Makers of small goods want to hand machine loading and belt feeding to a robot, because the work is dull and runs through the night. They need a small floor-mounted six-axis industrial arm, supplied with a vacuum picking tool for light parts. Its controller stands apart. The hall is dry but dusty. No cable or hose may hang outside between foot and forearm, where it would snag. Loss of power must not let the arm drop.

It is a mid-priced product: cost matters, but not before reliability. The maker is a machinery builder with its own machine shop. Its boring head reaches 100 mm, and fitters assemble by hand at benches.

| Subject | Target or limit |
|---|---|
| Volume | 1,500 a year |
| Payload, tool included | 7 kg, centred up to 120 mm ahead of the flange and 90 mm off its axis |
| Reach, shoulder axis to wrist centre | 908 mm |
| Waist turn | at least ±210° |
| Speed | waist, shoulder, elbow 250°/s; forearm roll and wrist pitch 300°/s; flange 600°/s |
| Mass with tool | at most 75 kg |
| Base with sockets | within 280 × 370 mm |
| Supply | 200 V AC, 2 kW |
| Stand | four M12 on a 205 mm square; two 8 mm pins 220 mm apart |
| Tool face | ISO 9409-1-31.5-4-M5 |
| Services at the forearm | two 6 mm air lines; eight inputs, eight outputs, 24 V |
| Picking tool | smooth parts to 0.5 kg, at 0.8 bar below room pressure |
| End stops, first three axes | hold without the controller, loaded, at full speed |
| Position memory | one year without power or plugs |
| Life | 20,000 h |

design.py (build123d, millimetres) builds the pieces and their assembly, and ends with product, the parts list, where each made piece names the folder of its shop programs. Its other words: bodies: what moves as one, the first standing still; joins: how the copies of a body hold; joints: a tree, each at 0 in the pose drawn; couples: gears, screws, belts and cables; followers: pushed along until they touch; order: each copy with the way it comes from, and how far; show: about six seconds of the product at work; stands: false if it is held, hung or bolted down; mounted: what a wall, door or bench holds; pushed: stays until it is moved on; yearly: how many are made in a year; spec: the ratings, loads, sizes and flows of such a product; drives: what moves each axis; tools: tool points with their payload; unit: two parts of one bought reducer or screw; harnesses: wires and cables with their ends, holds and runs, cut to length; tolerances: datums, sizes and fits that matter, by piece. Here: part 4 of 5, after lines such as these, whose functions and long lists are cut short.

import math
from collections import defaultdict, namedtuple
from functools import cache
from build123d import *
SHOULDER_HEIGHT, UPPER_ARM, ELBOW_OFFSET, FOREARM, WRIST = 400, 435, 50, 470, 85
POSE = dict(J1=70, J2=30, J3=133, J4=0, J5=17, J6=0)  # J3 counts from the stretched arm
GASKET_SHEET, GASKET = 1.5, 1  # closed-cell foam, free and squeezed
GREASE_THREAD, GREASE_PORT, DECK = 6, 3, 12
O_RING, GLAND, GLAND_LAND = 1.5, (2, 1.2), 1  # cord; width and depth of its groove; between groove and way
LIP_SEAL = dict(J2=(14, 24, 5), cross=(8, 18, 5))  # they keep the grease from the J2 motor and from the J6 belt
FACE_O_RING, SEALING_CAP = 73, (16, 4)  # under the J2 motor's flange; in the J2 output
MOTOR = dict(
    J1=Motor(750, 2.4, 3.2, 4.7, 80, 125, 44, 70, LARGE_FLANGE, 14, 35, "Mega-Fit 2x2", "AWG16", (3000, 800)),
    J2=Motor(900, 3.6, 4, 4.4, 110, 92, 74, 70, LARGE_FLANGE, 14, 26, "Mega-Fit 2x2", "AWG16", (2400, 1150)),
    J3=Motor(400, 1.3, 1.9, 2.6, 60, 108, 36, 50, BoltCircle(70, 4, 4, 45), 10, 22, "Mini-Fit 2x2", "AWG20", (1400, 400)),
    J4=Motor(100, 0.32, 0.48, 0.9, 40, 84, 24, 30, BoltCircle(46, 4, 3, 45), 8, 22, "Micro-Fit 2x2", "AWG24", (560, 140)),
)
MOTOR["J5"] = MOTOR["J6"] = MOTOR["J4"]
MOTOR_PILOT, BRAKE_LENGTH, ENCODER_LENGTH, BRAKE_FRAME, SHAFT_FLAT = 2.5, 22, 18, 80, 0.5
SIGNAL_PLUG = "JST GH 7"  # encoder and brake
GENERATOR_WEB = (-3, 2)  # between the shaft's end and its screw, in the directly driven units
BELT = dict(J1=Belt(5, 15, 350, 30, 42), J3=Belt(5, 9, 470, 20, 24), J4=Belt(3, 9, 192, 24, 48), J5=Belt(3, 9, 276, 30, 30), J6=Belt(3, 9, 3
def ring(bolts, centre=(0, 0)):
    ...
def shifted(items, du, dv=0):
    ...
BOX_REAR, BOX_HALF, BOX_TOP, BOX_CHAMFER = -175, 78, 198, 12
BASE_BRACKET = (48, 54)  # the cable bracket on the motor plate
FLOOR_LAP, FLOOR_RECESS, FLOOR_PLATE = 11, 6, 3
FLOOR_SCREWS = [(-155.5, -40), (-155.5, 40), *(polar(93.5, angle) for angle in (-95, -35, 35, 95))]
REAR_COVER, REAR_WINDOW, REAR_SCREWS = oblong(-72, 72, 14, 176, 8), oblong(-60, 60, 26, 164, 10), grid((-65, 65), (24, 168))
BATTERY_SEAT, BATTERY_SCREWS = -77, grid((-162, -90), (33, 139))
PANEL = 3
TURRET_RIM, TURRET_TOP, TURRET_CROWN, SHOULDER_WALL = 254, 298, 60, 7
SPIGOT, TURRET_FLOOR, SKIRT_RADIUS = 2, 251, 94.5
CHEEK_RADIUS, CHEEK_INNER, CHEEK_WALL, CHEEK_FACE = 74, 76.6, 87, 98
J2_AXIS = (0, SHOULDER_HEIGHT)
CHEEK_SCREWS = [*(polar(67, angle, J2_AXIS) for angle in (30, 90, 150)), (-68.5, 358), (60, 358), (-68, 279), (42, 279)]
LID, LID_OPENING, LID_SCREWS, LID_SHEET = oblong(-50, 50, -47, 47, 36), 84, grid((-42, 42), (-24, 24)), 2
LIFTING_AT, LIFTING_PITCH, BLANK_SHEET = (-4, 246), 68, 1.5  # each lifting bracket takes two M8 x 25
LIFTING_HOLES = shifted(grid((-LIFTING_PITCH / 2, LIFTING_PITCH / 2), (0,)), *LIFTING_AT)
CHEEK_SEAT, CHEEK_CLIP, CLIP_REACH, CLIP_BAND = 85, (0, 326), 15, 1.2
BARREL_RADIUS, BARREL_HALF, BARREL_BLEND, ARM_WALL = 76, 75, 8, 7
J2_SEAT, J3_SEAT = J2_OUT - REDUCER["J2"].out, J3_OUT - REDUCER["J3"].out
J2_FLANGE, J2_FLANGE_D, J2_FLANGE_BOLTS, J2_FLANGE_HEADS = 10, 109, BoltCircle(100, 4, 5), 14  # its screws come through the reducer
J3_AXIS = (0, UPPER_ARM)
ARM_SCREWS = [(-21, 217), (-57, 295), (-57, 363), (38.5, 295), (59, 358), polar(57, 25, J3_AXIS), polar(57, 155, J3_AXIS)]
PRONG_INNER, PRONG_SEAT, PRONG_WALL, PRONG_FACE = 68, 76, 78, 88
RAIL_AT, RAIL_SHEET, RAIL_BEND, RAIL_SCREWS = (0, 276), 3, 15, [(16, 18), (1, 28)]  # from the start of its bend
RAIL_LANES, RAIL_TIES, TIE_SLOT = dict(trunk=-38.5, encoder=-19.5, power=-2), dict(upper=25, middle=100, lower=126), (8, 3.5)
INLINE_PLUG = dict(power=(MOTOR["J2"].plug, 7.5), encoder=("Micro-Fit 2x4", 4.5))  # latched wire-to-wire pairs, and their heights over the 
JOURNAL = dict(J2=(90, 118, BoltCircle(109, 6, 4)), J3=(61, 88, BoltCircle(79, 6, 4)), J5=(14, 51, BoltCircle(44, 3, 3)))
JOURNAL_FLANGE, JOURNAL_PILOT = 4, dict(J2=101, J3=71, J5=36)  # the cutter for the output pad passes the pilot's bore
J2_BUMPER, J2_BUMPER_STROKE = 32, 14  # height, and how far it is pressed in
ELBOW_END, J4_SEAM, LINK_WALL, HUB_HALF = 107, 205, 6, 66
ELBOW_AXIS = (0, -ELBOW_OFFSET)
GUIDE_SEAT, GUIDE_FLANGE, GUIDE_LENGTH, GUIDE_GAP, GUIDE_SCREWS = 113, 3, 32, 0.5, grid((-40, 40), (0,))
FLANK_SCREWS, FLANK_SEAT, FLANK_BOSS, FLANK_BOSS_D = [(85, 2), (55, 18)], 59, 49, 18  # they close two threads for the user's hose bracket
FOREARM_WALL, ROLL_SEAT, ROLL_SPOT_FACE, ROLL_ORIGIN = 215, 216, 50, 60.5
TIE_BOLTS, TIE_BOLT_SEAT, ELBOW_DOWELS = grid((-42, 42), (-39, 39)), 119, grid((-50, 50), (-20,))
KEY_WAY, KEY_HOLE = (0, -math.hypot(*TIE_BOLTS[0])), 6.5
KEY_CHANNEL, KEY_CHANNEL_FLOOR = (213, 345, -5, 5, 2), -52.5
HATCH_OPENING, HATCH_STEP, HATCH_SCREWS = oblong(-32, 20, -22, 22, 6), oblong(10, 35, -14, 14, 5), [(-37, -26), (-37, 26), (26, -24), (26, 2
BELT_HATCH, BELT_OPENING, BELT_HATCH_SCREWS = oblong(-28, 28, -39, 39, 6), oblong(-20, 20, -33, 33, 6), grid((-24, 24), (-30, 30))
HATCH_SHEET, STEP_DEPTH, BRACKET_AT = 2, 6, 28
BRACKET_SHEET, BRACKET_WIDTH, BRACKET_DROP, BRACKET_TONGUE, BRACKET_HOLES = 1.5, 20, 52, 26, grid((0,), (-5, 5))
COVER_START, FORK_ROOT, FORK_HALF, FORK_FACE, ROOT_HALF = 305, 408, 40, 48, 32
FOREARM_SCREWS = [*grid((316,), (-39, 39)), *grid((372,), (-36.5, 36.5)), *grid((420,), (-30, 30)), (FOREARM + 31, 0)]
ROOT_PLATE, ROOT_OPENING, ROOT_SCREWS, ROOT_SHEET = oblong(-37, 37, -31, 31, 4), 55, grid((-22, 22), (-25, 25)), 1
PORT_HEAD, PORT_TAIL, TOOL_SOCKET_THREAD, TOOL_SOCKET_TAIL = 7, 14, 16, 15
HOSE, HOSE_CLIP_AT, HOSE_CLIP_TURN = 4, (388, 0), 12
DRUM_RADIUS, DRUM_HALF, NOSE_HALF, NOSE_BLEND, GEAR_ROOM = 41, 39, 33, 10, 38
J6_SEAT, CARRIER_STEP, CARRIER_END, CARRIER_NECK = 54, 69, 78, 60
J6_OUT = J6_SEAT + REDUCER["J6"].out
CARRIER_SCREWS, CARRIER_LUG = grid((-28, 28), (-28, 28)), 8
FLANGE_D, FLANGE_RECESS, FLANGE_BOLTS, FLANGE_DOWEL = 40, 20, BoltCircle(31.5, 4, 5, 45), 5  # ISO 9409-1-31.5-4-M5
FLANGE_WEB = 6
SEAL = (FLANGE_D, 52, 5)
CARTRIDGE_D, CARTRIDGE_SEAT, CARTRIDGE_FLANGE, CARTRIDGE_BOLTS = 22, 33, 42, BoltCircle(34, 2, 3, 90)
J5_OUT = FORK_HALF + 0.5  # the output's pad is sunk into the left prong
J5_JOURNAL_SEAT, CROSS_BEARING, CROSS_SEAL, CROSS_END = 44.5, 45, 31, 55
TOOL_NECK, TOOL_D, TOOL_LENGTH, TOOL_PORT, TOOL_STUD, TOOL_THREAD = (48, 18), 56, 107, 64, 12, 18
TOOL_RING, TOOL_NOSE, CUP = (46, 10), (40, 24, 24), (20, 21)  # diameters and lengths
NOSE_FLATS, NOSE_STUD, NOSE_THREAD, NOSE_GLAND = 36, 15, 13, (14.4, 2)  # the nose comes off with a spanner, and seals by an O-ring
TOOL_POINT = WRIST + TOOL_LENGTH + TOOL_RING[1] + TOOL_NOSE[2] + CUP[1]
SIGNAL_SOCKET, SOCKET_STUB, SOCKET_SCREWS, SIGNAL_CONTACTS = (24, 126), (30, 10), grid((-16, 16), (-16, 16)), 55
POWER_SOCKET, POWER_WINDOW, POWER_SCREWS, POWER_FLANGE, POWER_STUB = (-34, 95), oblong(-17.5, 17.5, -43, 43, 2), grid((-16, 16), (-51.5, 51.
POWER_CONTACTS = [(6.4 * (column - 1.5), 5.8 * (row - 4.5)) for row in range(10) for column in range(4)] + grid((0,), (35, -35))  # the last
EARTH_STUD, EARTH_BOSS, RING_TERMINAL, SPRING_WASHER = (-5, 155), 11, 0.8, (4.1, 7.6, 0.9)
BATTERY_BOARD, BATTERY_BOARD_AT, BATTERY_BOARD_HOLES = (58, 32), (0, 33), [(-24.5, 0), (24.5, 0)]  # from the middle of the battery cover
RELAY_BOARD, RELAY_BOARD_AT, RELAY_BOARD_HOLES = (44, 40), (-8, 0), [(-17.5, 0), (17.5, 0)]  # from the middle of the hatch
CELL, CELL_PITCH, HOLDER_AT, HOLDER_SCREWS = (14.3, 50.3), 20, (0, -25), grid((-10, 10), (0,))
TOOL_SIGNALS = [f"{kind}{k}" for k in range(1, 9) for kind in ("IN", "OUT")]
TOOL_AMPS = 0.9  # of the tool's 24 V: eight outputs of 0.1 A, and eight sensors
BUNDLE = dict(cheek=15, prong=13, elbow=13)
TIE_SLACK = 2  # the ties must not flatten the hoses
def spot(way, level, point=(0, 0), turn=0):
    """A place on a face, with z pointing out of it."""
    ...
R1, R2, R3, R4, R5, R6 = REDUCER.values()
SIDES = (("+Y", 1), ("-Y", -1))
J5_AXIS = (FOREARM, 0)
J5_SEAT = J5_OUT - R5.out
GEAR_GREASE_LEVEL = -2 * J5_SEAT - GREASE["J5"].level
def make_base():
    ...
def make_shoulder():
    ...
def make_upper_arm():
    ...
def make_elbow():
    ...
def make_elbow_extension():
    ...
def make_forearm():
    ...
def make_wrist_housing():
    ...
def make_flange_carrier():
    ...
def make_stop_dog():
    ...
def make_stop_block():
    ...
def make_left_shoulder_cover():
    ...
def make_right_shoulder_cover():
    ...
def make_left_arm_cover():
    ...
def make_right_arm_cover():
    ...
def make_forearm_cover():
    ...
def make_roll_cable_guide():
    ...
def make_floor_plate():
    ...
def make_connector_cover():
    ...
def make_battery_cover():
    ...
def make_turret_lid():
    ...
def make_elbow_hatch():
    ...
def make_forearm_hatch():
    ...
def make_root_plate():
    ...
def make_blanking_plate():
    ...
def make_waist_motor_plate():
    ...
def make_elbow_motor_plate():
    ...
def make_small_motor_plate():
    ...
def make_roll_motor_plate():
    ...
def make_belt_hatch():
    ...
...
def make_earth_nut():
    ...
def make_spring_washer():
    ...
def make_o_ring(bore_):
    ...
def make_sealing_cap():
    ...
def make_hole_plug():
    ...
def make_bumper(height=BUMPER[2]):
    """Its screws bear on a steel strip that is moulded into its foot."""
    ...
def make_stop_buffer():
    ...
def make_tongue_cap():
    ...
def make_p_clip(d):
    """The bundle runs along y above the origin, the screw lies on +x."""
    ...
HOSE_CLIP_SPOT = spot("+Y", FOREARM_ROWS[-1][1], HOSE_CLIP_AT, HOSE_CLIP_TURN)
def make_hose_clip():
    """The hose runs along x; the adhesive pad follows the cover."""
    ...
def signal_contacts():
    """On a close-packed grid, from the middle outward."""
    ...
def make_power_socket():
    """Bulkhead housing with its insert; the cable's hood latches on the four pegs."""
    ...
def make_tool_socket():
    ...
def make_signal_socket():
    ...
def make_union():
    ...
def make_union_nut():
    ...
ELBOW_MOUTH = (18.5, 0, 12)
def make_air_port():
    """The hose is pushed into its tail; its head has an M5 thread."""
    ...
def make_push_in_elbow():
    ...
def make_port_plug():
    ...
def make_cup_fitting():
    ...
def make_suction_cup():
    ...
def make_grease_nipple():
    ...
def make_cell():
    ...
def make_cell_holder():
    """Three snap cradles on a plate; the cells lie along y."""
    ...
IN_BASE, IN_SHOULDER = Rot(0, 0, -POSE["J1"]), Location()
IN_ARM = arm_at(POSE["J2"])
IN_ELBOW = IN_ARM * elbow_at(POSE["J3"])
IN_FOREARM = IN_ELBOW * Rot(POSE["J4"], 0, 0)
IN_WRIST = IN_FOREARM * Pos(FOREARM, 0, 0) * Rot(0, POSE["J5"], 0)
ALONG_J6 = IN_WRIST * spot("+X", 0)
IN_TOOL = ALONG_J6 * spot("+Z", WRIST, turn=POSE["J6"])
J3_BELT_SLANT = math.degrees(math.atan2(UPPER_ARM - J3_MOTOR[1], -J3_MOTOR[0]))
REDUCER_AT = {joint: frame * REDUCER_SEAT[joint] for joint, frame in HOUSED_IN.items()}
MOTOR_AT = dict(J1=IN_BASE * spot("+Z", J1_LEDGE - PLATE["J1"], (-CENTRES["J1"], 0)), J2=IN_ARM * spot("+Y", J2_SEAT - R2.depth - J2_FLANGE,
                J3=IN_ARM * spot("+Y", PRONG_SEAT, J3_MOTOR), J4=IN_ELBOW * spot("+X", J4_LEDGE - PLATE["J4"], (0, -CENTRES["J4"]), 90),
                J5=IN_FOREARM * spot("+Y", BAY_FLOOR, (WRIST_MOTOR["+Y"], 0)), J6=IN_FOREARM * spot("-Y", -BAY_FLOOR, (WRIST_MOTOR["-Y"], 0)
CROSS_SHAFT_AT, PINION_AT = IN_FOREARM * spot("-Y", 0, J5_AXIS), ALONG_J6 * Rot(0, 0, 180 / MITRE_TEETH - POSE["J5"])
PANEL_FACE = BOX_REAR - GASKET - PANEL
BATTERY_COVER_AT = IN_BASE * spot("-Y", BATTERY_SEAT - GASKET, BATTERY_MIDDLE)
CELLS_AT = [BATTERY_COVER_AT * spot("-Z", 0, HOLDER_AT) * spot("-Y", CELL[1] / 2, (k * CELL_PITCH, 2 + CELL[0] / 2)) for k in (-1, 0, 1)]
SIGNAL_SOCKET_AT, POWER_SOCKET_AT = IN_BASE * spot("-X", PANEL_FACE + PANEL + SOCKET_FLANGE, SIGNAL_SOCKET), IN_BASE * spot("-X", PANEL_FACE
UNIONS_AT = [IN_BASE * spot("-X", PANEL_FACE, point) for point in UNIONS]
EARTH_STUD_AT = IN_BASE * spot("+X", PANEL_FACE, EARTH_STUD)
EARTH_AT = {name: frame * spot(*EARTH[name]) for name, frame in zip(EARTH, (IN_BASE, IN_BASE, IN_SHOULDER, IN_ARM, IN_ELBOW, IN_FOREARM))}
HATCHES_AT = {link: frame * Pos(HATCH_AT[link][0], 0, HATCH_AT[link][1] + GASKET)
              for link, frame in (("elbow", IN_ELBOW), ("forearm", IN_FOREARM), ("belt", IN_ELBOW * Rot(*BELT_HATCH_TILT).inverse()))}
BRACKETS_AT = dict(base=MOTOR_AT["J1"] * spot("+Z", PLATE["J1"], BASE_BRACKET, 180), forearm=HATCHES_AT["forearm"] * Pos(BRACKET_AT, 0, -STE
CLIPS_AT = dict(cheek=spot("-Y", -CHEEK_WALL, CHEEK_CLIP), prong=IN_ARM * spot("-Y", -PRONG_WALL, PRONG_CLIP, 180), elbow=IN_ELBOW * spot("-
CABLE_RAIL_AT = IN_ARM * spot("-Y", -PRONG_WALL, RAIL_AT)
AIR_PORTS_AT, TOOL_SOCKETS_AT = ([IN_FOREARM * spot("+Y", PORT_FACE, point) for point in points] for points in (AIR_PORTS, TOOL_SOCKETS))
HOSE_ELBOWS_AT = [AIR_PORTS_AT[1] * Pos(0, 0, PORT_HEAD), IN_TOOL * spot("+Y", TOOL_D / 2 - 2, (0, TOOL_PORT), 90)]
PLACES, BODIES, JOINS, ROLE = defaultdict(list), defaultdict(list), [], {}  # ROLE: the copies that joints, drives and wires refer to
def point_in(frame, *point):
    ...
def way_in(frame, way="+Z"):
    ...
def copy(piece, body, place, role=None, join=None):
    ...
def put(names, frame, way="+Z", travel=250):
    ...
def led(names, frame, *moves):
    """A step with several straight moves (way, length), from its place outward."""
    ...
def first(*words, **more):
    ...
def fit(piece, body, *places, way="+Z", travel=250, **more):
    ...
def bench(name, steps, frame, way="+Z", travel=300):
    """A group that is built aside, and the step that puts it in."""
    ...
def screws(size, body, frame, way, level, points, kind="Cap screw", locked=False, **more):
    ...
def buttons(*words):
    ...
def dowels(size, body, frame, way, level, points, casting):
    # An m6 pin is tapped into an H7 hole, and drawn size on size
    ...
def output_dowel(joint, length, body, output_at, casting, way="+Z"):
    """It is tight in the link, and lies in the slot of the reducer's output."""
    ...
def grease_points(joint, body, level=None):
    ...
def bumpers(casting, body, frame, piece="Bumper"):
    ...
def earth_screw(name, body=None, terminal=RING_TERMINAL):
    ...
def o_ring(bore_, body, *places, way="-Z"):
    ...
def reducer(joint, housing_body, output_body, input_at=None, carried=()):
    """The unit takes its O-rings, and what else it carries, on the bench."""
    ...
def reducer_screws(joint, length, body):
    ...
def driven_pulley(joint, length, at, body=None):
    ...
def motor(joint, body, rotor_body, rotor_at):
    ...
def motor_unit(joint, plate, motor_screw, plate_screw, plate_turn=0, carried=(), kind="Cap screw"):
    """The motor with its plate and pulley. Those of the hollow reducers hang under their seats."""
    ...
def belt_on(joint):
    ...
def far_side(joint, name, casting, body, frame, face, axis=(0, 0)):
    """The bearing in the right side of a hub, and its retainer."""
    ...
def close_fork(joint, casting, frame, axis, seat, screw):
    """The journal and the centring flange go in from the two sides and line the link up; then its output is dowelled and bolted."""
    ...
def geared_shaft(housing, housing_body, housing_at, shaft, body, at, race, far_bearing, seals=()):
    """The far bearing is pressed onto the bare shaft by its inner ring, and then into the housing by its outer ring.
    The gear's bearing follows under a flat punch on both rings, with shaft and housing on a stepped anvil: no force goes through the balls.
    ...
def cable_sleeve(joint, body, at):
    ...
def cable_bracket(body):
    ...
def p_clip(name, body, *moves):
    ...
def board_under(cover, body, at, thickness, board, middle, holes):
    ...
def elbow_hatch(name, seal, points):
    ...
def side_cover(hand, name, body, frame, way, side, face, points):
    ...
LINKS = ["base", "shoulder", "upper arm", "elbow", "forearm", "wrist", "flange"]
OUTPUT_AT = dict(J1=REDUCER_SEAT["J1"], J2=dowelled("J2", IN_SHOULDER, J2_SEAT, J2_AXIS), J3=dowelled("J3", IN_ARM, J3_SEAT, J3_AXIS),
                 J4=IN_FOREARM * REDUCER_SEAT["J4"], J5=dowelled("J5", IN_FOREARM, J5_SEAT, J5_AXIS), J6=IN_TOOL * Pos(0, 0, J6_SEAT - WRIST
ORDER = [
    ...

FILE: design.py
    buttons("M4x10", "shoulder", IN_SHOULDER, "+Z", TURRET_TOP + GASKET + LID_SHEET, LID_SCREWS),
    *bumpers("Shoulder", "shoulder", IN_SHOULDER, "Shoulder bumper"),
    # J2
    *bench("upper arm", [
        first("Upper arm", "upper arm", IN_ARM),
        *reducer("J2", "upper arm", "shoulder", carried=[
            o_ring(FACE_O_RING, "upper arm", REDUCER_AT["J2"] * Pos(0, 0, SPIGOT - R2.depth + GLAND[1] / 2)),
            *bench("shoulder motor", [
                motor("J2", "upper arm", "J2 input", MOTOR_AT["J2"] * Rot(0, 0, 180)),
                *bench("shoulder motor flange", [
                    first("Shoulder motor flange", "upper arm", MOTOR_AT["J2"]),
                    fit("Motor shaft seal", "upper arm", MOTOR_AT["J2"] * Pos(0, 0, MOTOR_PILOT + 0.5), way="-Z", join=("Shoulder motor flange-1", "press"))], MOTOR_AT["J2"]),
                screws("M5x12", "upper arm", MOTOR_AT["J2"], "+Z", J2_FLANGE - 6, ring(MOTOR["J2"].bolts))], MOTOR_AT["J2"], "-Z"),
            screws("M5x40", "upper arm", REDUCER_AT["J2"], "+Z", J2_FLANGE_HEADS, ring(J2_FLANGE_BOLTS)),
            screws("M5x12", "J2 input", REDUCER_AT["J2"], "+Z", GENERATOR_WEB[1], [(0, 0)], locked=True),
            fit("Sealing cap", "shoulder", OUTPUT_AT["J2"] * Pos(0, 0, CAP_SEAT), join=("Shoulder reducer output-1", "press"))]),
        reducer_screws("J2", 20, "upper arm"),
        *grease_points("J2", "upper arm"),
        *bumpers("Upper arm", "upper arm", IN_ARM),
        *far_side("J2", "Shoulder", "Upper arm", "upper arm", IN_ARM, BARREL_HALF)], IN_ARM),
    *close_fork("J2", "Shoulder", IN_SHOULDER, J2_AXIS, CHEEK_SEAT, "M6x20"),
    # J3 and J4
    *bench("elbow", [
        first("Elbow", "elbow", IN_ELBOW),
        *reducer("J3", "elbow", "upper arm", IN_ARM * spot("+Y", J3_SEAT, J3_AXIS, -J3_BELT_SLANT)),
        reducer_screws("J3", 16, "elbow"),
        *grease_points("J3", "elbow"),
        *far_side("J3", "Elbow", "Elbow", "elbow", IN_ELBOW, HUB_HALF, ELBOW_AXIS),
        buttons("M4x10", "elbow", IN_ELBOW, "+Y", FLANK_SEAT, FLANK_SCREWS),
        dowels("5x16", "elbow", IN_ELBOW, "+X", ELBOW_END - 7.5, ELBOW_DOWELS, "Elbow"),
        *bench("elbow extension", [
            first("Elbow extension", "elbow", IN_ELBOW),
            *reducer("J4", "elbow", "forearm", carried=driven_pulley("J4", 12, REDUCER_AT["J4"] * spot("-Z", R4.end_z))),
            reducer_screws("J4", 16, "elbow"),
            *grease_points("J4", "elbow"),
            *motor_unit("J4", "roll motor plate", "M3x8", "M4x10", kind="Hex screw"),
            belt_on("J4"),
            fit("Roll cable guide", "elbow", IN_ELBOW * spot("+X", GUIDE_SEAT - GUIDE_FLANGE), way="-Z"),
            buttons("M4x10", "elbow", IN_ELBOW, "-X", GUIDE_SEAT - GUIDE_FLANGE, GUIDE_SCREWS),
            *elbow_hatch("belt", "Belt hatch gasket", BELT_HATCH_SCREWS)], IN_ELBOW, "+X"),
        screws("M6x25", "elbow", IN_ELBOW, "+X", TIE_BOLT_SEAT, TIE_BOLTS)], IN_ARM),
    *close_fork("J3", "Upper arm", IN_ARM, J3_AXIS, PRONG_SEAT, "M5x20"),
    *driven_pulley("J3", 10, IN_ARM * spot("+Y", J3_SEAT + R3.end_z, J3_AXIS, -J3_BELT_SLANT)),
    *motor_unit("J3", "elbow motor plate", "M4x10", "M4x10", -90),
    belt_on("J3"),
    *bench("forearm", [first("Forearm", "forearm", IN_FOREARM), output_dowel("J4", 12, "forearm", OUTPUT_AT["J4"], "Forearm", "-Z")], IN_FOREARM, "+X"),
    screws("M4x16", "forearm", IN_FOREARM, "+X", ROLL_SEAT, ring(R4.out_bolts), locked=True, travel=400),
    *cable_sleeve("J4", "forearm", IN_FOREARM * spot("+X", ROLL_SEAT)),
    fit("Hole plug", "forearm", IN_FOREARM * spot("+X", KEY_CHANNEL[0], KEY_WAY), join=("Forearm-1", "press")),
    fit("Air port", "forearm", *AIR_PORTS_AT),
    fit("Tool socket", "forearm", *TOOL_SOCKETS_AT),
    *cable_bracket("forearm"),
    *motor_unit("J5", "small motor plate", "M3x8", "M4x10"),
    *motor_unit("J6", "small motor plate", "M3x8", "M4x10", -90),
    put([copy("Cable rail", "upper arm", CABLE_RAIL_AT)], CABLE_RAIL_AT * RAIL_LEG, "+Y"),
    screws("M4x10", "upper arm", CABLE_RAIL_AT, "+Z", RAIL_SHEET, RAIL_SCREWS),
    *(step for link in LINKS[:5] for step in earth_screw(link)),
    # The harness is threaded from the base up, and plugged while the root of the fork is open.
    *p_clip("cheek", "shoulder"),
    *p_clip("prong", "upper arm"),
    *p_clip("elbow", "elbow", ("+Z", 5), ("+X", 25)),
    fit("Root gasket", "forearm", IN_FOREARM * spot("+X", FORK_ROOT)),
    fit("Root plate", "forearm", IN_FOREARM * spot("+X", FORK_ROOT + GASKET)),
    buttons("M3x8", "forearm", IN_FOREARM, "+X", FORK_ROOT + GASKET + ROOT_SHEET, ROOT_SCREWS),
    # J5 and J6
    {"group": "wrist", "steps": [
        first("Wrist housing", "wrist", IN_WRIST),
        fit("Pinion shim", "wrist", ALONG_J6 * Pos(0, 0, CARTRIDGE_SEAT)),
        *bench("pinion", geared_shaft("Pinion housing", "wrist", ALONG_J6, "Pinion shaft", "J6 input", PINION_AT, "Shaft bearing", PINION_COLLAR - BALL_RACE[2]), ALONG_J6),
        screws("M3x10", "wrist", ALONG_J6, "+Z", PINION_COLLAR, ring(CARTRIDGE_BOLTS)),
        *reducer("J6", "wrist", "flange", PINION_AT * Pos(0, 0, J6_SEAT)),
        reducer_screws("J6", 12, "wrist"),
        screws("M3x10", "J6 input", REDUCER_AT["J6"], "+Z", GENERATOR_WEB[1], [(0, 0)], locked=True),
        *bench("tool flange", [first("Tool flange", "flange", IN_TOOL * Pos(0, 0, -WRIST)), output_dowel("J6", 10, "flange", OUTPUT_AT["J6"], "Tool flange", "-Z"),
                               dowels("5x16", "flange", IN_TOOL, "+Z", -7.5, [(FLANGE_BOLTS.pcd / 2, 0)], "Tool flange")], IN_TOOL),
        screws("M3x12", "flange", IN_TOOL, "+Z", J6_OUT + FLANGE_WEB - WRIST, ring(R6.out_bolts)),
        fit("Flange carrier", "wrist", IN_WRIST, way="+X"),
        screws("M4x16", "wrist", IN_WRIST, "+X", J6_SEAT + CARRIER_LUG, CARRIER_SCREWS),
        fit("Flange seal", "wrist", ALONG_J6 * Pos(0, 0, CARRIER_END - SEAL[2]), join=("Flange carrier-1", "press")),
        *reducer("J5", "wrist", "forearm", IN_FOREARM * spot("+Y", J5_SEAT, J5_AXIS)),
        reducer_screws("J5", 12, "wrist"),
        *grease_points("J5", "wrist"),
        *grease_points("J5", "wrist", GEAR_GREASE_LEVEL),
        *grease_points("J6", "wrist"),
        *far_side("J5", "Wrist", "Wrist housing", "wrist", IN_WRIST, DRUM_HALF)]},

    # It slides in along the right prong, and is then pushed across onto its pad.
    led(["@wrist"], IN_FOREARM, ("-Y", (J5_OUT - DRUM_HALF) / 2), ("+X", 300)),
    fit("Wrist centring bush", "forearm", IN_FOREARM * spot("+Y", 0, J5_AXIS), join=("Forearm-1", "press")),
    output_dowel("J5", 18, "forearm", OUTPUT_AT["J5"], "Forearm"),
    screws("M3x10", "forearm", IN_FOREARM, "+Y", FORK_FACE - 3, ring(R5.out_bolts, J5_AXIS)),
    *driven_pulley("J5", 10, IN_FOREARM * spot("+Y", J5_SEAT + R5.end_z, J5_AXIS)),
    fit("Journal shim", "forearm", CROSS_SHAFT_AT * Pos(0, 0, J5_JOURNAL_SEAT)),
    *bench("cross shaft", geared_shaft(
        "Wrist journal", "forearm", CROSS_SHAFT_AT * Pos(0, 0, J5_JOURNAL_SEAT), "Cross shaft", "cross shaft", CROSS_SHAFT_AT, "Cross shaft bearing", CROSS_BEARING - CROSS_RACE[2],
        [fit("Cross shaft seal", "forearm", CROSS_SHAFT_AT * Pos(0, 0, CROSS_SEAL), join=("Wrist journal-1", "press"))]), CROSS_SHAFT_AT),
    screws("M3x8", "forearm", CROSS_SHAFT_AT, "+Z", J5_JOURNAL_SEAT + JOURNAL_FLANGE, ring(JOURNAL["J5"][2])),
    *driven_pulley("J6", 8, CROSS_SHAFT_AT * Pos(0, 0, CROSS_END), "cross shaft"),
    belt_on("J5"),
    belt_on("J6"),
    # Covers
    fit("Connector gasket", "base", IN_BASE * spot("+X", BOX_REAR - GASKET_SHEET), way="-Z"),
    *bench("connector panel", [
        first("Connector cover", "base", IN_BASE * spot("+X", PANEL_FACE)),
        fit("Power socket", "base", POWER_SOCKET_AT),
        screws("M4x8", "base", POWER_SOCKET_AT, "+Z", POWER_FLANGE, POWER_SCREWS),
        fit("Signal socket", "base", SIGNAL_SOCKET_AT, way="-Z"),
        screws("M3x6", "base", SIGNAL_SOCKET_AT, "-Z", 0, SOCKET_SCREWS),
        fit("Earth stud", "base", EARTH_STUD_AT, way="-Z", join=("Connector cover-1", "press")),
        fit("Spring washer", "base", EARTH_STUD_AT * Pos(0, 0, PANEL + RING_TERMINAL)),
        fit("Earth nut", "base", EARTH_STUD_AT * Pos(0, 0, PANEL + RING_TERMINAL + SPRING_WASHER[2])),
        fit("Air union", "base", *UNIONS_AT),
        fit("Union nut", "base", *(at * spot("-Z", -PANEL) for at in UNIONS_AT))], IN_BASE, "-X"),
    buttons("M4x10", "base", IN_BASE, "-X", PANEL_FACE, REAR_SCREWS),
    fit("Battery gasket", "base", IN_BASE * spot("-Y", BATTERY_SEAT)),
    *bench("battery pack", [
        *board_under("Battery cover", "base", BATTERY_COVER_AT, PANEL, "Battery board", BATTERY_BOARD_AT, BATTERY_BOARD_HOLES),
        fit("Cell holder", "base", BATTERY_COVER_AT * spot("-Z", 0, HOLDER_AT)),
        buttons("M3x5", "base", BATTERY_COVER_AT, "-Z", -2, shifted(HOLDER_SCREWS, *HOLDER_AT)),
        fit("Cell", "base", *CELLS_AT, way="+Y", join=("Cell holder-1", "snap"))], BATTERY_COVER_AT),
    buttons("M4x10", "base", IN_BASE, "-Y", BATTERY_SEAT - GASKET - PANEL, BATTERY_SCREWS),
    fit("Floor plate", "base", IN_BASE * Pos(0, 0, FLOOR_RECESS - FLOOR_PLATE), way="-Z"),
    buttons("M4x10", "base", IN_BASE, "-Z", FLOOR_RECESS - FLOOR_PLATE, FLOOR_SCREWS),
    *elbow_hatch("elbow", "Hatch gasket", HATCH_SCREWS),
    fit("Hatch gasket", "forearm", HATCHES_AT["forearm"] * Pos(0, 0, -GASKET)),
    *bench("forearm hatch", board_under("Forearm hatch", "forearm", HATCHES_AT["forearm"], HATCH_SHEET, "Relay board", RELAY_BOARD_AT, RELAY_BOARD_HOLES), IN_FOREARM),
    buttons("M3x8", "forearm", HATCHES_AT["forearm"], "+Z", HATCH_SHEET, HATCH_SCREWS),
    *(step for hand, (way, side) in zip(("Left", "Right"), SIDES) for step in (
        *side_cover(hand, "shoulder", "shoulder", IN_SHOULDER, way, side, CHEEK_FACE, CHEEK_SCREWS),
        fit("Blanking plate", "shoulder", spot(way, side * CHEEK_FACE, LIFTING_AT, 90 + 90 * side)),
        buttons("M8x12", "shoulder", IN_SHOULDER, way, side * (CHEEK_FACE + BLANK_SHEET), LIFTING_HOLES),
        *side_cover(hand, "arm", "upper arm", IN_ARM, way, side, PRONG_FACE, ARM_SCREWS),
        fit("Forearm gasket", "forearm", IN_FOREARM * spot("-Y", side * FORK_FACE + GASKET_SHEET * (side > 0)), way="-Z" if side > 0 else "+Z"),
        fit("Forearm cover", "forearm", IN_FOREARM * Rot(90 - 90 * side, 0, 0) * Pos(0, GASKET), way="+Y"),
        screws("M3x8", "forearm", IN_FOREARM, way, side * (FORK_FACE + GASKET + 2), FOREARM_SCREWS))),
    # Tool
    fit("Tool body", "flange", IN_TOOL),
    screws("M5x16", "flange", IN_TOOL, "+Z", 8, ring(FLANGE_BOLTS)),
    fit("O-ring", "flange", IN_TOOL * Pos(0, 0, TOOL_LENGTH - NOSE_GLAND[1] / 2)),
    fit("Tool ring", "flange", IN_TOOL * Pos(0, 0, TOOL_LENGTH)),
    fit("Tool nose", "flange", IN_TOOL * Pos(0, 0, TOOL_LENGTH + TOOL_RING[1])),
    fit("Cup fitting", "flange", IN_TOOL * Pos(0, 0, TOOL_POINT - WRIST - CUP[1])),
    fit("Suction cup", "flange", IN_TOOL * Pos(0, 0, TOOL_POINT - WRIST - CUP[1]), join=("Cup fitting-1", "snap")),
    *(fit("Push-in elbow", body, at) for body, at in zip(("forearm", "flange"), HOSE_ELBOWS_AT)),
    fit("Hose clip", "forearm", IN_FOREARM * Pos(0, GASKET) * HOSE_CLIP_SPOT, join=("Forearm cover-1", "glue")),
    fit("Port plug", "forearm", AIR_PORTS_AT[0] * Pos(0, 0, PORT_HEAD)),
]


# ================================================================ wiring
# The controller stands in its own cabinet. Its stop button and guard circuit open the contactor ahead of the servo amplifiers and drop all brakes.
# 200 V three-phase, one amplifier a motor, by the power socket (16 A, 500 V): J1 4.7 A, J2 4.4 A, J3 2.6 A, J4 to J6 0.9 A.
# The peak torques take 7.1, 8.1, 4.9 and 2.4 A; the motors' plugs bear 20, 20, 9 and 5 A without end, at 600 V.
# 24 V, one brake output a motor, by the power socket: 0.4 A each.
# Earth goes from the socket's two leading contacts to the connector cover, and to the base and on from casting to casting; each motor has its own too.
# 5 V and a screened serial pair from each amplifier to its encoder, by the signal socket: 0.15 A each.
# 3.6 V from the three cells, through the battery board, to each encoder: 0.04 mA each; the controller reads it on SENSE.
# The encoders' 0 V wires meet the cells' minus on that board, so the backup holds with the cables off.
# Two 6 mm hoses reach the forearm. The second carries vacuum from the cell's valve to the cup; the first is spare, and plugged.
# Over J1, J3 and J4 wires and hoses lie loose and greased, so that each twists by itself, and a loop spreads the turn over a long run.


def end_at(on, by, frame, *point, out="+Z", **more):
    return {"on": on, "by": by, "at": point_in(frame, *point), "out": way_in(frame, out), **more}


def hold_at(frame, way, *point, **by):
    return {**by, "at": point_in(frame, *point), "along": way_in(frame, way)}


def via(frame, *points):
    return [point_in(frame, *point) for point in points]


def braided(*run):
    return {"via": list(run), "cover": "braid"}


def socket_end(name, at, contacts, stub, amps):
    """Its contacts are crimped on, and pushed into the insert from behind."""
    pins = {str(k): point_in(at, *contact, -stub) for k, contact in enumerate(contacts, 1)}
    return end_at(f"{name}-1", "ferrule", at, 0, 0, -stub, out="-Z", pins=pins, amps=amps)


def motor_plugs(joint):
    return dict(power=MOTOR[joint].plug, encoder=SIGNAL_PLUG).items()


def motor_ends(joint, name=None, **more):
    return {f"{name or joint}_{kind}": end_at(ROLE[joint, "motor"], plug, MOTOR_AT[joint], *mouth, out="+Y", row=way_in(MOTOR_AT[joint], "+X"), keyed="by label and lead length", **more)
            for (kind, plug), mouth in zip(motor_plugs(joint), motor_sockets(MOTOR[joint]))}


def on_rail(lane, tie, d=4, **more):
    return hold_at(CABLE_RAIL_AT * RAIL_LEG, "+Y", RAIL_LANES[lane], -RAIL_TIES[tie], -TIE_SLACK - d / 2, tie="Cable rail-1", **more)


def inline_ends(other, out, **more):
    """Where the leads of the J2 motor meet the harness: on the cable rail, with a tie on each side."""
    leg, middle = CABLE_RAIL_AT * RAIL_LEG, (RAIL_TIES["upper"] + RAIL_TIES["middle"]) / 2
    return {f"J2_{kind}": {"by": plug, "body": "upper arm", "at": point_in(leg, RAIL_LANES[kind], -middle, -height), "out": way_in(leg, out), "row": way_in(leg, "+X"),
                           "mates": f"{other}.J2_{kind}", **more} for kind, (plug, height) in INLINE_PLUG.items()}


def motor_wires(k, joint):
    servo = MOTOR[joint]
    power = [*((phase, colour, servo.amps) for phase, colour in zip("UVW", ("red", "white", "black"))), ("PE", "green-yellow", 0)]
    return [*([f"{joint}_{net}", f"power.{6 * k + pin}", f"{joint}_power.{pin}", f"{servo.wire} PTFE flex 600 V {colour}", amps] for pin, (net, colour, amps) in enumerate(power, 1)),
            [f"{joint}_5V", f"signal.{4 * k + 1}", f"{joint}_encoder.1", "AWG28 PTFE flex red", 0.15],
            ["GND", f"battery.{k + 9}", f"{joint}_encoder.2", "AWG28 PTFE flex black", 0.15],
            ["BAT", f"battery.{k + 1}", f"{joint}_encoder.5", "AWG28 PTFE flex violet", 0.001],
            [f"{joint}_BRAKE+", f"power.{6 * k + 5}", f"{joint}_encoder.6", "AWG26 PTFE flex orange", 0.4],
            [f"{joint}_BRAKE-", f"power.{6 * k + 6}", f"{joint}_encoder.7", "AWG26 PTFE flex brown", 0.4]]


def earth_end(link):
    return f"{link}_earth".replace(" ", "_")


def earth_wires():
    chain = ["power.42", *(f"{earth_end(link)}.1" for link in LINKS[:5])]
    bonds = [("power.41", "cover_earth.1", 16), *zip(chain, chain[1:], (16, 16, 16, 18, 18))]
    return [["PE", start, end, f"AWG{gauge} PTFE flex 600 V green-yellow"] for start, end, gauge in bonds]


def tool_lead(k, name):
    """From a socket on the forearm to the relay board."""
    nets = [("+24V_TOOL", "red", TOOL_AMPS), *((net, ("grey", "yellow")[k], 0.1) for net in TOOL_SIGNALS[k::2]), ("GND", "black", TOOL_AMPS)]
    return {"name": name, "after": "Tool socket-1",
            "ends": {"socket": end_at(f"Tool socket-{k + 1}", "lead", TOOL_SOCKETS_AT[k], 0, 0, -TOOL_SOCKET_TAIL, out="-Z"),
                     "plug": {"board": "Relay board-1", "ref": f"J{k + 2}", "fitted_in_place": True, "keyed": "by the colour of its wires"}},
            "runs": [["socket", 120, *via(IN_FOREARM, *TOOL_LEAD_WAYS[k]), "plug"]],
            "wires": [[net, f"socket.{pin}", f"plug.{pin}", f"AWG26 PTFE {colour}", amps] for pin, (net, colour, amps) in enumerate(nets, 1)]}


def data_pair(joint, start, pin):
    """The serial line of an encoder; its screen is earthed at the signal socket's shell."""
    return {"kind": "2x0.05 screened twisted pair, robot cable", "d": 1.7, "from": start, "to": f"{joint}_encoder",
            "cores": [[f"{joint}_DATA{sign}", str(pin + k), str(3 + k), colour, 0.02] for k, (sign, colour) in enumerate(zip("+-", ("blue", "white")))]}


def under_tongue(link, way, d):
    return hold_at(BRACKETS_AT[link], way, BRACKET_LEG - BRACKET_TONGUE / 2 - 2, 0, -BRACKET_DROP - TONGUE_CAP[0] - TIE_SLACK - d / 2, tie=ROLE[link, "bracket"])


TOOL_LEAD_WAYS = [(250, 22, -14), (266, 24, 8), (262, 36, 24), (260, 12, 22)], [(236, 24, 12), (226, 0, 22), (232, -24, 22), (241, -14, 22)]
ARM_HARNESS = {
    "name": "Arm",
    "after": ROLE["elbow", "clip"],
    "ends": {
        "power": socket_end("Power socket", POWER_SOCKET_AT, POWER_CONTACTS, POWER_STUB, 16),
        "signal": socket_end("Signal socket", SIGNAL_SOCKET_AT, signal_contacts(), SOCKET_STUB[1], 3),
        "cover_earth": end_at("Earth stud-1", "ring M4", EARTH_STUD_AT, 0, 0, PANEL, out="-Y", row=way_in(EARTH_STUD_AT)),
        **{earth_end(link): end_at(ROLE[link, "earth"], "ring M4", EARTH_AT[link], 0, 0, 0, out=out, row=way_in(EARTH_AT[link]))
           for link, out in zip(LINKS, ("+Y", "+Y", "-X", "-X", "-X"))},
        "battery": {"board": "Battery board-1", "ref": "J4"},
        "tool": {"board": "Relay board-1", "ref": "J1"},
        **{f"air_in{k}": end_at(f"Air union-{k}", "fitting", at, 0, 0, -14, out="-Z") for k, at in enumerate(UNIONS_AT, 1)},
        **{f"air_out{k}": end_at(f"Air port-{k}", "fitting", at, 0, 0, -PORT_TAIL, out="-Z") for k, at in enumerate(AIR_PORTS_AT, 1)},
        **{name: end for joint in BELT for name, end in motor_ends(joint).items()},
        **inline_ends("Shoulder motor", "+Y"),
    },
    "holds": {
        "panel": hold_at(IN_BASE, "+X", -85, BASE_BRACKET[1], 91),
        "base": under_tongue("base", "-X", BUNDLE["cheek"]),
        **{name: hold_at(at, "+Y", 0, 0, BUNDLE[name] / 2 + CLIP_BAND, by=ROLE[name, "clip"]) for name, at in CLIPS_AT.items()},
        "rail_foot": on_rail("trunk", "lower", BUNDLE["cheek"]),
        "rail_head": on_rail("trunk", "upper", BUNDLE["cheek"]),
        **{f"{kind}_tie": on_rail(kind, "upper") for kind in INLINE_PLUG},
        "forearm": under_tongue("forearm", "+X", BUNDLE["prong"]),
    },
    "runs": [
        # These six are long enough to hold the connector cover and the battery cover 100 mm off the base.
        braided("power", 225, *via(IN_BASE, (-145, -30, 85), (-138, -10, 55), (-140, 30, 52), (-128, 54, 80)), "panel"),
        braided("signal", 195, *via(IN_BASE, (-142, 14, 130), (-138, -4, 112), (-142, 24, 98), (-128, 52, 96)), "panel"),
        ["cover_earth", 215, *via(IN_BASE, (-165, -8, 120), (-155, -5, 88), (-150, 30, 85), (-125, 52, 92)), "panel"],
        braided("battery", 240, *via(IN_BASE, (-138, -45, 135), (-142, -20, 160), (-136, 20, 150), (-132, 46, 112)), "panel"),
        ["air_in1", 200, *via(IN_BASE, (-140, 20, 36), (-134, 54, 34), (-146, 60, 62), (-125, 58, 86)), "panel"],
        ["air_in2", 195, *via(IN_BASE, (-142, 20, 70), (-152, 50, 70), (-152, 60, 105), (-122, 58, 104)), "panel"],
        ["base_earth", 110, "panel"],
        ["panel", 76, "base"],
        ["base", 130, *via(IN_BASE, (-55, 60, 76), (-88, 65, 66)), "J1_power"],
        ["base", 122, *via(IN_BASE, (-50, 58, 68), (-70, 62, 54)), "J1_encoder"],
        ["base", 690, *via(IN_BASE, (40, 52, 80), (78, 15, 58), (55, -42, 44), (0, -46, 40), (-22, -12, 55), (-4, 0, 92)),
         *via(IN_SHOULDER, (0, 0, 150), (0, 2, 248), (0, -24, 275), (0, -62, 277), (0, -90, 294)), "cheek"],
        ["cheek", 62, *via(IN_SHOULDER, (-8, -93, 341), (-28, -91, 339)), "shoulder_earth"],
        braided("cheek", 470, *via(IN_SHOULDER, (-14, -101, 362), (-33, -104, 400), (0, -102, 433), (33, -92, 400), (0, -82, 366)),
                *via(IN_ARM, (-34, -70, -4), (-38, -46, 36), (-38, -34, 72), (-38, -31, 110)), "rail_foot"),
        ["rail_foot", 120, *via(IN_ARM, (-36, -22, 180), (-34, 14, 164), (-30, 10, 190)), "J3_power"],
        ["rail_foot", 130, *via(IN_ARM, (-30, -22, 180), (-18, 14, 164), (-15, 10, 195)), "J3_encoder"],
        {"via": ["rail_foot", 102, "rail_head", 96, "prong"], "cover": "ties"},
        ["rail_head", 105, *via(IN_ARM, (-38, -52, 280), (-20, -50, 294), (-4, -62, 280)), "power_tie", 26, "J2_power"],
        ["rail_head", 80, *via(IN_ARM, (-38, -52, 272), (-28, -52, 285), (-19, -66, 274)), "encoder_tie", 31, "J2_encoder"],
        ["prong", 62, *via(IN_ARM, (-18, -84, 320), (-4, -82, 324)), "upper_arm_earth"],
        ["prong", 248, *via(IN_ARM, (-18, -92, 385), (0, -86, 420)), *via(IN_ELBOW, (4, -56, -62), (-2, -22, -86), (-26, -4, -72)), "elbow"],
        ["elbow", 165, *via(IN_ELBOW, (-24, 0, 30), (30, 0, 50)), "elbow_earth"],
        braided("elbow", 220, *via(IN_ELBOW, (-28, -14, 8), (10, -42, 10), (55, -46, -15), (76, -42, -42)), "J4_power"),
        braided("elbow", 205, *via(IN_ELBOW, (-28, -10, 12), (12, -36, 16), (58, -40, -6), (78, -34, -30)), "J4_encoder"),
        ["elbow", 730, *via(IN_ELBOW, (-30, 8, 12), (-8, 28, 20), (6, 14, -26), (14, -24, -30), (22, -42, 4), (30, -18, 38), (42, 22, 36), (54, 30, 6), (80, 12, -4),
                            (115, 0, 0), (215, 0, 0)), "forearm"],
        ["forearm", 65, *via(IN_FOREARM, (280, 6, -11), (287, 24, -13)), "air_out1"],
        ["forearm", 66, *via(IN_FOREARM, (280, 6, -6), (288, 24, 8)), "air_out2"],
        ["forearm", 105, *via(IN_FOREARM, (298, 12, -20), (313, 28, -18), (317, 41, -20)), "forearm_earth"],
        ["forearm", 150, *via(IN_FOREARM, (292, -22, -12), (280, -44, 0), (255, -30, 18), (251, -6, 26)), "tool"],
        ["forearm", 135, *via(IN_FOREARM, (300, -10, -26), (345, -17, -37), (364, -17, -37)), "J5_power"],
        ["forearm", 145, *via(IN_FOREARM, (300, -4, -26), (345, -4, -33), (376, -8, -33)), "J5_encoder"],
        ["forearm", 70, *via(IN_FOREARM, (285, -8, -18)), "J6_power"],
        ["forearm", 76, *via(IN_FOREARM, (288, -10, 10)), "J6_encoder"],
    ],
    "wires": [
        *(wire for k, joint in enumerate(POSE) for wire in motor_wires(k, joint)),
        *earth_wires(),
        *(["GND", f"signal.{4 * k + 2}", f"battery.{k + 15}", "AWG28 PTFE flex black", 0.15] for k in range(len(POSE))),
        ["SENSE", "signal.25", "battery.7", "AWG28 PTFE flex grey", 0.001],
        ["GND", "signal.26", "battery.8", "AWG28 PTFE flex black", 0.001],
        ["+24V", "signal.27", "tool.1", "AWG26 PTFE flex red", TOOL_AMPS],
        ["GND", "signal.28", "tool.19", "AWG26 PTFE flex black", TOOL_AMPS],
        *([net, f"signal.{29 + k}", f"tool.{3 + k}", f"AWG28 PTFE flex {('grey', 'yellow')[k % 2]}", 0.1] for k, net in enumerate(TOOL_SIGNALS)),
    ],
    "cables": [*(data_pair(joint, "signal", 4 * k + 3) for k, joint in enumerate(POSE)),
               *({"kind": "PU hose 6x4", "d": 6, "from": f"air_in{k}", "to": f"air_out{k}"} for k in (1, 2))],
}
HARNESSES = [
    ARM_HARNESS,
    # Its leads are long enough for the cable rail to be drawn out by 100 mm.
    {"name": "Shoulder motor", "after": "@shoulder reducer",
     "ends": {**motor_ends("J2", "motor", after="@shoulder motor"), **inline_ends("Arm", "-Y", after="Cable rail-1")},
     "holds": {"fork": hold_at(IN_ARM, "+Z", 0, -36, 92), **{f"{kind}_tie": on_rail(kind, "middle", after="Cable rail-1") for kind in INLINE_PLUG}},
     "runs": [braided("motor_power", 42, "fork"), braided("motor_encoder", 52, "fork"),
              braided("fork", 190, *via(IN_ARM, (2, -14, 114), (4, 24, 122), (4, 18, 148), (-2, -26, 146)), "power_tie", 26, "J2_power"),
              braided("fork", 190, *via(IN_ARM, (-6, -14, 112), (-14, 24, 118), (-19, 18, 144), (-19, -26, 144)), "encoder_tie", 31, "J2_encoder")],
     "wires": [[net, plug, plug.replace("J2", "motor"), *wire] for net, _, plug, *wire in motor_wires(1, "J2")],
     "cables": [data_pair("J2", "motor_encoder", 3)]},
    tool_lead(0, "Tool inputs"),
    tool_lead(1, "Tool outputs"),
    *({"name": f"Cell {k}", "after": "Cell-1",
       "ends": {"cell": end_at(f"Cell-{k}", "lead", at, 0, 0, CELL[1]), "plug": {"board": "Battery board-1", "ref": f"J{k}", "keyed": "the three are interchangeable"}},
       "runs": [["cell", 55, *via(at, (0, 20, CELL[1] + 10)), "plug"]],
       "wires": [[f"CELL{k}", "cell.1", "plug.1", "AWG28 PTFE red", 0.001], ["GND", "cell.2", "plug.2", "AWG28 PTFE black", 0.001]]} for k, at in enumerate(CELLS_AT, 1)),
    {"name": "Tool hose",
     "ends": {name: end_at(f"Push-in elbow-{k}", "fitting", HOSE_ELBOWS_AT[k - 1], *ELBOW_MOUTH, out="+X") for k, name in enumerate(("port", "tool"), 1)},
     "holds": {"cover": hold_at(IN_FOREARM * Pos(0, GASKET) * HOSE_CLIP_SPOT, "+X", 0, 0, HOSE, by="Hose clip-1")},
     "runs": [["port", 86, "cover", 480, *via(IN_WRIST, (-20, 75, -20), (40, 95, -80), (70, 150, -110), (60, 160, -40), (45, 100, 30), (75, 25, 48)), "tool"]],
     "cables": [{"kind": "blue PU hose 4x2.5", "d": HOSE, "from": "port", "to": "tool"}]},
]


def placed(piece, shape):
    return [place * shape for place in PLACES[piece]]


if __name__ == "__main__":
    assembly = Compound(children=[
        *placed("Base", make_base()),  # Base
        *placed("Waist reducer housing", make_reducer_housing("J1")),  # Waist reducer housing
        *placed("Waist reducer output", make_reducer_output("J1")),  # Waist reducer output
        *placed("Waist reducer input", make_reducer_input("J1")),  # Waist reducer input
        *placed("Waist pulley", make_waist_pulley()),  # Waist pulley
        *placed("Cable bracket", make_cable_bracket()),  # Cable bracket
        *placed("Tongue cap", make_tongue_cap()),  # Tongue cap
        *placed("Waist motor", make_motor("J1")),  # Waist motor
        *placed("Waist motor rotor", make_motor_rotor("J1")),  # Waist motor rotor
        *placed("Waist motor plate", make_waist_motor_plate()),  # Waist motor plate
        *placed("Waist motor pulley", make_motor_pulley("J1")),  # Waist motor pulley
        *placed("Waist belt", make_belt("J1")),  # Waist belt
        *placed("Grease nipple", make_grease_nipple()),  # Grease nipple
        *placed("Stop buffer", make_stop_buffer()),  # Stop buffer
        *placed("Stop dog", make_stop_dog()),  # Stop dog
        *placed("Stop block", make_stop_block()),  # Stop block
        *placed("Shoulder", make_shoulder()),  # Shoulder
        *placed("Waist cable sleeve", make_waist_cable_sleeve()),  # Waist cable sleeve
        *placed("Upper arm", make_upper_arm()),  # Upper arm
        *placed("Shoulder motor", make_motor("J2")),  # Shoulder motor
        *placed("Shoulder motor rotor", make_motor_rotor("J2")),  # Shoulder motor rotor
        *placed("Shoulder motor flange", make_shoulder_motor_flange()),  # Shoulder motor flange
        *placed("Shoulder reducer housing", make_reducer_housing("J2")),  # Shoulder reducer housing
        *placed("Shoulder reducer output", make_reducer_output("J2")),  # Shoulder reducer output
        *placed("Shoulder reducer input", make_reducer_input("J2")),  # Shoulder reducer input
        *placed("Shoulder bearing outer ring", make_outer_ring("J2")),  # Shoulder bearing outer ring
        *placed("Shoulder bearing inner ring", make_inner_ring("J2")),  # Shoulder bearing inner ring
        *placed("Shoulder journal", make_shoulder_journal()),  # Shoulder journal
        *placed("Elbow", make_elbow()),  # Elbow
        *placed("Elbow reducer housing", make_reducer_housing("J3")),  # Elbow reducer housing
        *placed("Elbow reducer output", make_reducer_output("J3")),  # Elbow reducer output
        *placed("Elbow reducer input", make_reducer_input("J3")),  # Elbow reducer input
        *placed("Elbow bearing outer ring", make_outer_ring("J3")),  # Elbow bearing outer ring
        *placed("Elbow bearing inner ring", make_inner_ring("J3")),  # Elbow bearing inner ring
        *placed("Elbow extension", make_elbow_extension()),  # Elbow extension
        *placed("Roll reducer housing", make_reducer_housing("J4")),  # Roll reducer housing
        *placed("Roll reducer output", make_reducer_output("J4")),  # Roll reducer output
        *placed("Roll reducer input", make_reducer_input("J4")),  # Roll reducer input
        *placed("Roll pulley", make_roll_pulley()),  # Roll pulley
        *placed("Wrist motor", make_motor("J4")),  # Wrist motor
        *placed("Wrist motor rotor", make_motor_rotor("J4")),  # Wrist motor rotor
        *placed("Small motor plate", make_small_motor_plate()),  # Small motor plate
        *placed("Roll motor pulley", make_motor_pulley("J4")),  # Roll motor pulley
        *placed("Roll belt", make_belt("J4")),  # Roll belt
        *placed("Elbow hatch", make_elbow_hatch()),  # Elbow hatch
        *placed("Elbow journal", make_elbow_journal()),  # Elbow journal
        *placed("Elbow pulley", make_elbow_pulley()),  # Elbow pulley
        *placed("Elbow motor", make_motor("J3")),  # Elbow motor
        *placed("Elbow motor rotor", make_motor_rotor("J3")),  # Elbow motor rotor
        *placed("Elbow motor plate", make_elbow_motor_plate()),  # Elbow motor plate
        *placed("Elbow motor pulley", make_motor_pulley("J3")),  # Elbow motor pulley
        *placed("Elbow belt", make_belt("J3")),  # Elbow belt
        *placed("Forearm", make_forearm()),  # Forearm
        *placed("Roll cable sleeve", make_roll_cable_sleeve()),  # Roll cable sleeve
        *placed("Wrist motor pulley", make_motor_pulley("J5")),  # Wrist motor pulley
        *placed("P-clip 15", make_p_clip(BUNDLE["cheek"])),  # P-clip 15
        *placed("P-clip 13", make_p_clip(BUNDLE["prong"])),  # P-clip 13
        *placed("Root plate", make_root_plate()),  # Root plate
        *placed("Wrist housing", make_wrist_housing()),  # Wrist housing
        *placed("Pinion housing", make_pinion_housing()),  # Pinion housing
        *placed("Shaft bearing outer ring", make_outer_ring("shaft")),  # Shaft bearing outer ring
        *placed("Shaft bearing inner ring", make_inner_ring("shaft")),  # Shaft bearing inner ring
        *placed("Pinion shaft", make_pinion_shaft()),  # Pinion shaft
        *placed("Mitre gear", make_mitre_gear()),  # Mitre gear
        *placed("Flange reducer housing", make_reducer_housing("J6")),  # Flange reducer housing
        *placed("Flange reducer output", make_reducer_output("J6")),  # Flange reducer output
        *placed("Flange reducer input", make_reducer_input("J6")),  # Flange reducer input
        *placed("Tool flange", make_tool_flange()),  # Tool flange
        *placed("Flange carrier", make_flange_carrier()),  # Flange carrier
        *placed("Flange seal", make_ring(*SEAL)),  # Flange seal
        *placed("Pitch reducer housing", make_reducer_housing("J5")),  # Pitch reducer housing
        *placed("Pitch reducer output", make_reducer_output("J5")),  # Pitch reducer output
        *placed("Pitch reducer input", make_reducer_input("J5")),  # Pitch reducer input
        *placed("Wrist bearing outer ring", make_outer_ring("J5")),  # Wrist bearing outer ring
        *placed("Wrist bearing inner ring", make_inner_ring("J5")),  # Wrist bearing inner ring
        *placed("Pitch pulley", make_pitch_pulley()),  # Pitch pulley
        *placed("Wrist journal", make_wrist_journal()),  # Wrist journal
        *placed("Cross shaft", make_cross_shaft()),  # Cross shaft
        *placed("Cross shaft bearing outer ring", make_outer_ring("cross")),  # Cross shaft bearing outer ring
        *placed("Cross shaft bearing inner ring", make_inner_ring("cross")),  # Cross shaft bearing inner ring
        *placed("Cross shaft pulley", make_cross_shaft_pulley()),  # Cross shaft pulley
        *placed("Pitch belt", make_belt("J5")),  # Pitch belt
        *placed("Flange belt", make_belt("J6")),  # Flange belt
        *placed("Turret lid", make_turret_lid()),  # Turret lid
        *placed("Connector gasket", make_connector_gasket()),  # Connector gasket
        *placed("Connector cover", make_connector_cover()),  # Connector cover
        *placed("Power socket", make_power_socket()),  # Power socket
        *placed("Signal socket", make_signal_socket()),  # Signal socket
        *placed("Earth stud", make_earth_stud()),  # Earth stud
        *placed("Earth nut", make_earth_nut()),  # Earth nut
        *placed("Air union", make_union()),  # Air union
        *placed("Union nut", make_union_nut()),  # Union nut
        *placed("Battery gasket", make_battery_gasket()),  # Battery gasket
        *placed("Battery cover", make_battery_cover()),  # Battery cover
        *placed("Standoff", make_standoff()),  # Standoff
        *placed("Battery board", make_battery_board()),  # Battery board
        *placed("Cell holder", make_cell_holder()),  # Cell holder
        *placed("Cell", make_cell()),  # Cell
        *placed("Floor plate", make_floor_plate()),  # Floor plate
        *placed("Forearm hatch", make_forearm_hatch()),  # Forearm hatch
        *placed("Relay board", make_relay_board()),  # Relay board
        *placed("Shoulder gasket", make_shoulder_gasket()),  # Shoulder gasket

        *placed("Left shoulder cover", make_left_shoulder_cover()),  # Left shoulder cover
        *placed("Blanking plate", make_blanking_plate()),  # Blanking plate
        *placed("Arm gasket", make_arm_gasket()),  # Arm gasket
        *placed("Turret gasket", make_turret_gasket()),  # Turret gasket
        *placed("Hatch gasket", make_hatch_gasket()),  # Hatch gasket
        *placed("Belt hatch gasket", make_belt_hatch_gasket()),  # Belt hatch gasket
        *placed("Root gasket", make_root_gasket()),  # Root gasket
        *placed("Forearm gasket", make_forearm_gasket()),  # Forearm gasket
        *placed("Left arm cover", make_left_arm_cover()),  # Left arm cover
        *placed("Forearm cover", make_forearm_cover()),  # Forearm cover
        *placed("Right shoulder cover", make_right_shoulder_cover()),  # Right shoulder cover
        *placed("Right arm cover", make_right_arm_cover()),  # Right arm cover
        *placed("Tool body", make_tool_body()),  # Tool body
        *placed("Tool ring", make_tool_ring()),  # Tool ring
        *placed("Tool nose", make_tool_nose()),  # Tool nose
        *placed("Cup fitting", make_cup_fitting()),  # Cup fitting
        *placed("Suction cup", make_suction_cup()),  # Suction cup
        *placed("Push-in elbow", make_push_in_elbow()),  # Push-in elbow
        *placed("Hose clip", make_hose_clip()),  # Hose clip
        *placed("Port plug", make_port_plug()),  # Port plug
        *placed("Bumper", make_bumper()),  # Bumper
        *placed("Shoulder bumper", make_bumper(J2_BUMPER)),  # Shoulder bumper
        *placed("Shoulder centring flange", make_shoulder_centring_flange()),  # Shoulder centring flange
        *placed("Elbow centring flange", make_elbow_centring_flange()),  # Elbow centring flange
        *placed("Wrist centring bush", make_wrist_centring_bush()),  # Wrist centring bush
        *placed("Shoulder bearing retainer", make_shoulder_bearing_retainer()),  # Shoulder bearing retainer
        *placed("Elbow bearing retainer", make_elbow_bearing_retainer()),  # Elbow bearing retainer
        *placed("Wrist bearing retainer", make_wrist_bearing_retainer()),  # Wrist bearing retainer
        *placed("Journal shim", make_journal_shim()),  # Journal shim
        *placed("Pinion shim", make_pinion_shim()),  # Pinion shim
        *placed("Roll motor plate", make_roll_motor_plate()),  # Roll motor plate
        *placed("Belt hatch", make_belt_hatch()),  # Belt hatch
        *placed("Air port", make_air_port()),  # Air port
        *placed("Tool socket", make_tool_socket()),  # Tool socket
        *placed("O-ring", make_o_ring(TOOL_STUD)),  # O-ring
        *placed("O-ring 45", make_o_ring(45)),  # O-ring 45
        *placed("O-ring 55", make_o_ring(55)),  # O-ring 55
        *placed("O-ring 71", make_o_ring(71)),  # O-ring 71
        *placed("O-ring 73", make_o_ring(73)),  # O-ring 73
        *placed("O-ring 87", make_o_ring(87)),  # O-ring 87
        *placed("O-ring 110", make_o_ring(110)),  # O-ring 110
        *placed("O-ring 112", make_o_ring(112)),  # O-ring 112
        *placed("Motor shaft seal", make_ring(*LIP_SEAL["J2"])),  # Motor shaft seal
        *placed("Cross shaft seal", make_ring(*LIP_SEAL["cross"])),  # Cross shaft seal
        *placed("Sealing cap", make_sealing_cap()),  # Sealing cap
        *placed("Hole plug", make_hole_plug()),  # Hole plug
        *placed("Roll cable guide", make_roll_cable_guide()),  # Roll cable guide
        *placed("Cable rail", make_cable_rail()),  # Cable rail
        *placed("Spring washer", make_spring_washer()),  # Spring washer
        *placed("Waist motor key", make_key("J1")),  # Waist motor key
        *placed("Elbow motor key", make_key("J3")),  # Elbow motor key
        *placed("Drain plug", make_screw("Set screw", GREASE_THREAD, 6)),  # Drain plug
        *placed("Button screw M3x5", make_screw("Button screw", 3, 5)),  # Button screw M3x5
        *placed("Button screw M3x8", make_screw("Button screw", 3, 8)),  # Button screw M3x8
        *placed("Button screw M3x8, thread lock", make_screw("Button screw", 3, 8)),  # Button screw M3x8, thread lock
        *placed("Button screw M4x10", make_screw("Button screw", 4, 10)),  # Button screw M4x10
        *placed("Button screw M8x12", make_screw("Button screw", 8, 12)),  # Button screw M8x12
        *placed("Cap screw M3x6", make_screw("Cap screw", 3, 6)),  # Cap screw M3x6
        *placed("Cap screw M3x8", make_screw("Cap screw", 3, 8)),  # Cap screw M3x8
        *placed("Cap screw M3x8, thread lock", make_screw("Cap screw", 3, 8)),  # Cap screw M3x8, thread lock
        *placed("Cap screw M3x10", make_screw("Cap screw", 3, 10)),  # Cap screw M3x10
        *placed("Cap screw M3x10, thread lock", make_screw("Cap screw", 3, 10)),  # Cap screw M3x10, thread lock
        *placed("Cap screw M3x12", make_screw("Cap screw", 3, 12)),  # Cap screw M3x12
        *placed("Cap screw M3x12, thread lock", make_screw("Cap screw", 3, 12)),  # Cap screw M3x12, thread lock
        *placed("Cap screw M3x16", make_screw("Cap screw", 3, 16)),  # Cap screw M3x16
        *placed("Cap screw M4x8", make_screw("Cap screw", 4, 8)),  # Cap screw M4x8
        *placed("Cap screw M4x10", make_screw("Cap screw", 4, 10)),  # Cap screw M4x10
        *placed("Cap screw M4x16", make_screw("Cap screw", 4, 16)),  # Cap screw M4x16
        *placed("Cap screw M4x16, thread lock", make_screw("Cap screw", 4, 16)),  # Cap screw M4x16, thread lock
        *placed("Cap screw M4x20, thread lock", make_screw("Cap screw", 4, 20)),  # Cap screw M4x20, thread lock
        *placed("Cap screw M5x12", make_screw("Cap screw", 5, 12)),  # Cap screw M5x12
        *placed("Cap screw M5x12, thread lock", make_screw("Cap screw", 5, 12)),  # Cap screw M5x12, thread lock
        *placed("Cap screw M5x16", make_screw("Cap screw", 5, 16)),  # Cap screw M5x16
        *placed("Cap screw M5x20", make_screw("Cap screw", 5, 20)),  # Cap screw M5x20
        *placed("Cap screw M5x40", make_screw("Cap screw", 5, 40)),  # Cap screw M5x40
        *placed("Cap screw M6x20", make_screw("Cap screw", 6, 20)),  # Cap screw M6x20
        *placed("Cap screw M6x20, thread lock", make_screw("Cap screw", 6, 20)),  # Cap screw M6x20, thread lock
        *placed("Cap screw M6x25", make_screw("Cap screw", 6, 25)),  # Cap screw M6x25
        *placed("Dowel 3x18", make_screw("Dowel", 3, 18)),  # Dowel 3x18
        *placed("Dowel 4x10", make_screw("Dowel", 4, 10)),  # Dowel 4x10
        *placed("Dowel 4x12", make_screw("Dowel", 4, 12)),  # Dowel 4x12
        *placed("Dowel 4x24", make_screw("Dowel", 4, 24)),  # Dowel 4x24
        *placed("Dowel 5x16", make_screw("Dowel", 5, 16)),  # Dowel 5x16
        *placed("Dowel 5x24", make_screw("Dowel", 5, 24)),  # Dowel 5x24
        *placed("Hex screw M4x10", make_screw("Hex screw", 4, 10)),  # Hex screw M4x10
        *placed("Set screw M3x4, thread lock", make_screw("Set screw", 3, 4)),  # Set screw M3x4, thread lock
        *placed("Set screw M3x6, thread lock", make_screw("Set screw", 3, 6)),  # Set screw M3x6, thread lock
        *placed("Set screw M4x6, thread lock", make_screw("Set screw", 4, 6)),  # Set screw M4x6, thread lock
        *placed("Set screw M5x6, thread lock", make_screw("Set screw", 5, 6)),  # Set screw M5x6, thread lock
    ])


# ================================================================ the product
def made(material, finish, *names, **more):
    return {name: {"folder": name.lower().replace(" ", "_"), "material": material, "finish": finish, **more} for name in names}


def bought(what, material, finish, grams, threaded=(), **more):
    return {"bought": what, "material": material, "finish": finish, "grams": grams, **({"threads": threaded} if threaded else {}), **more}
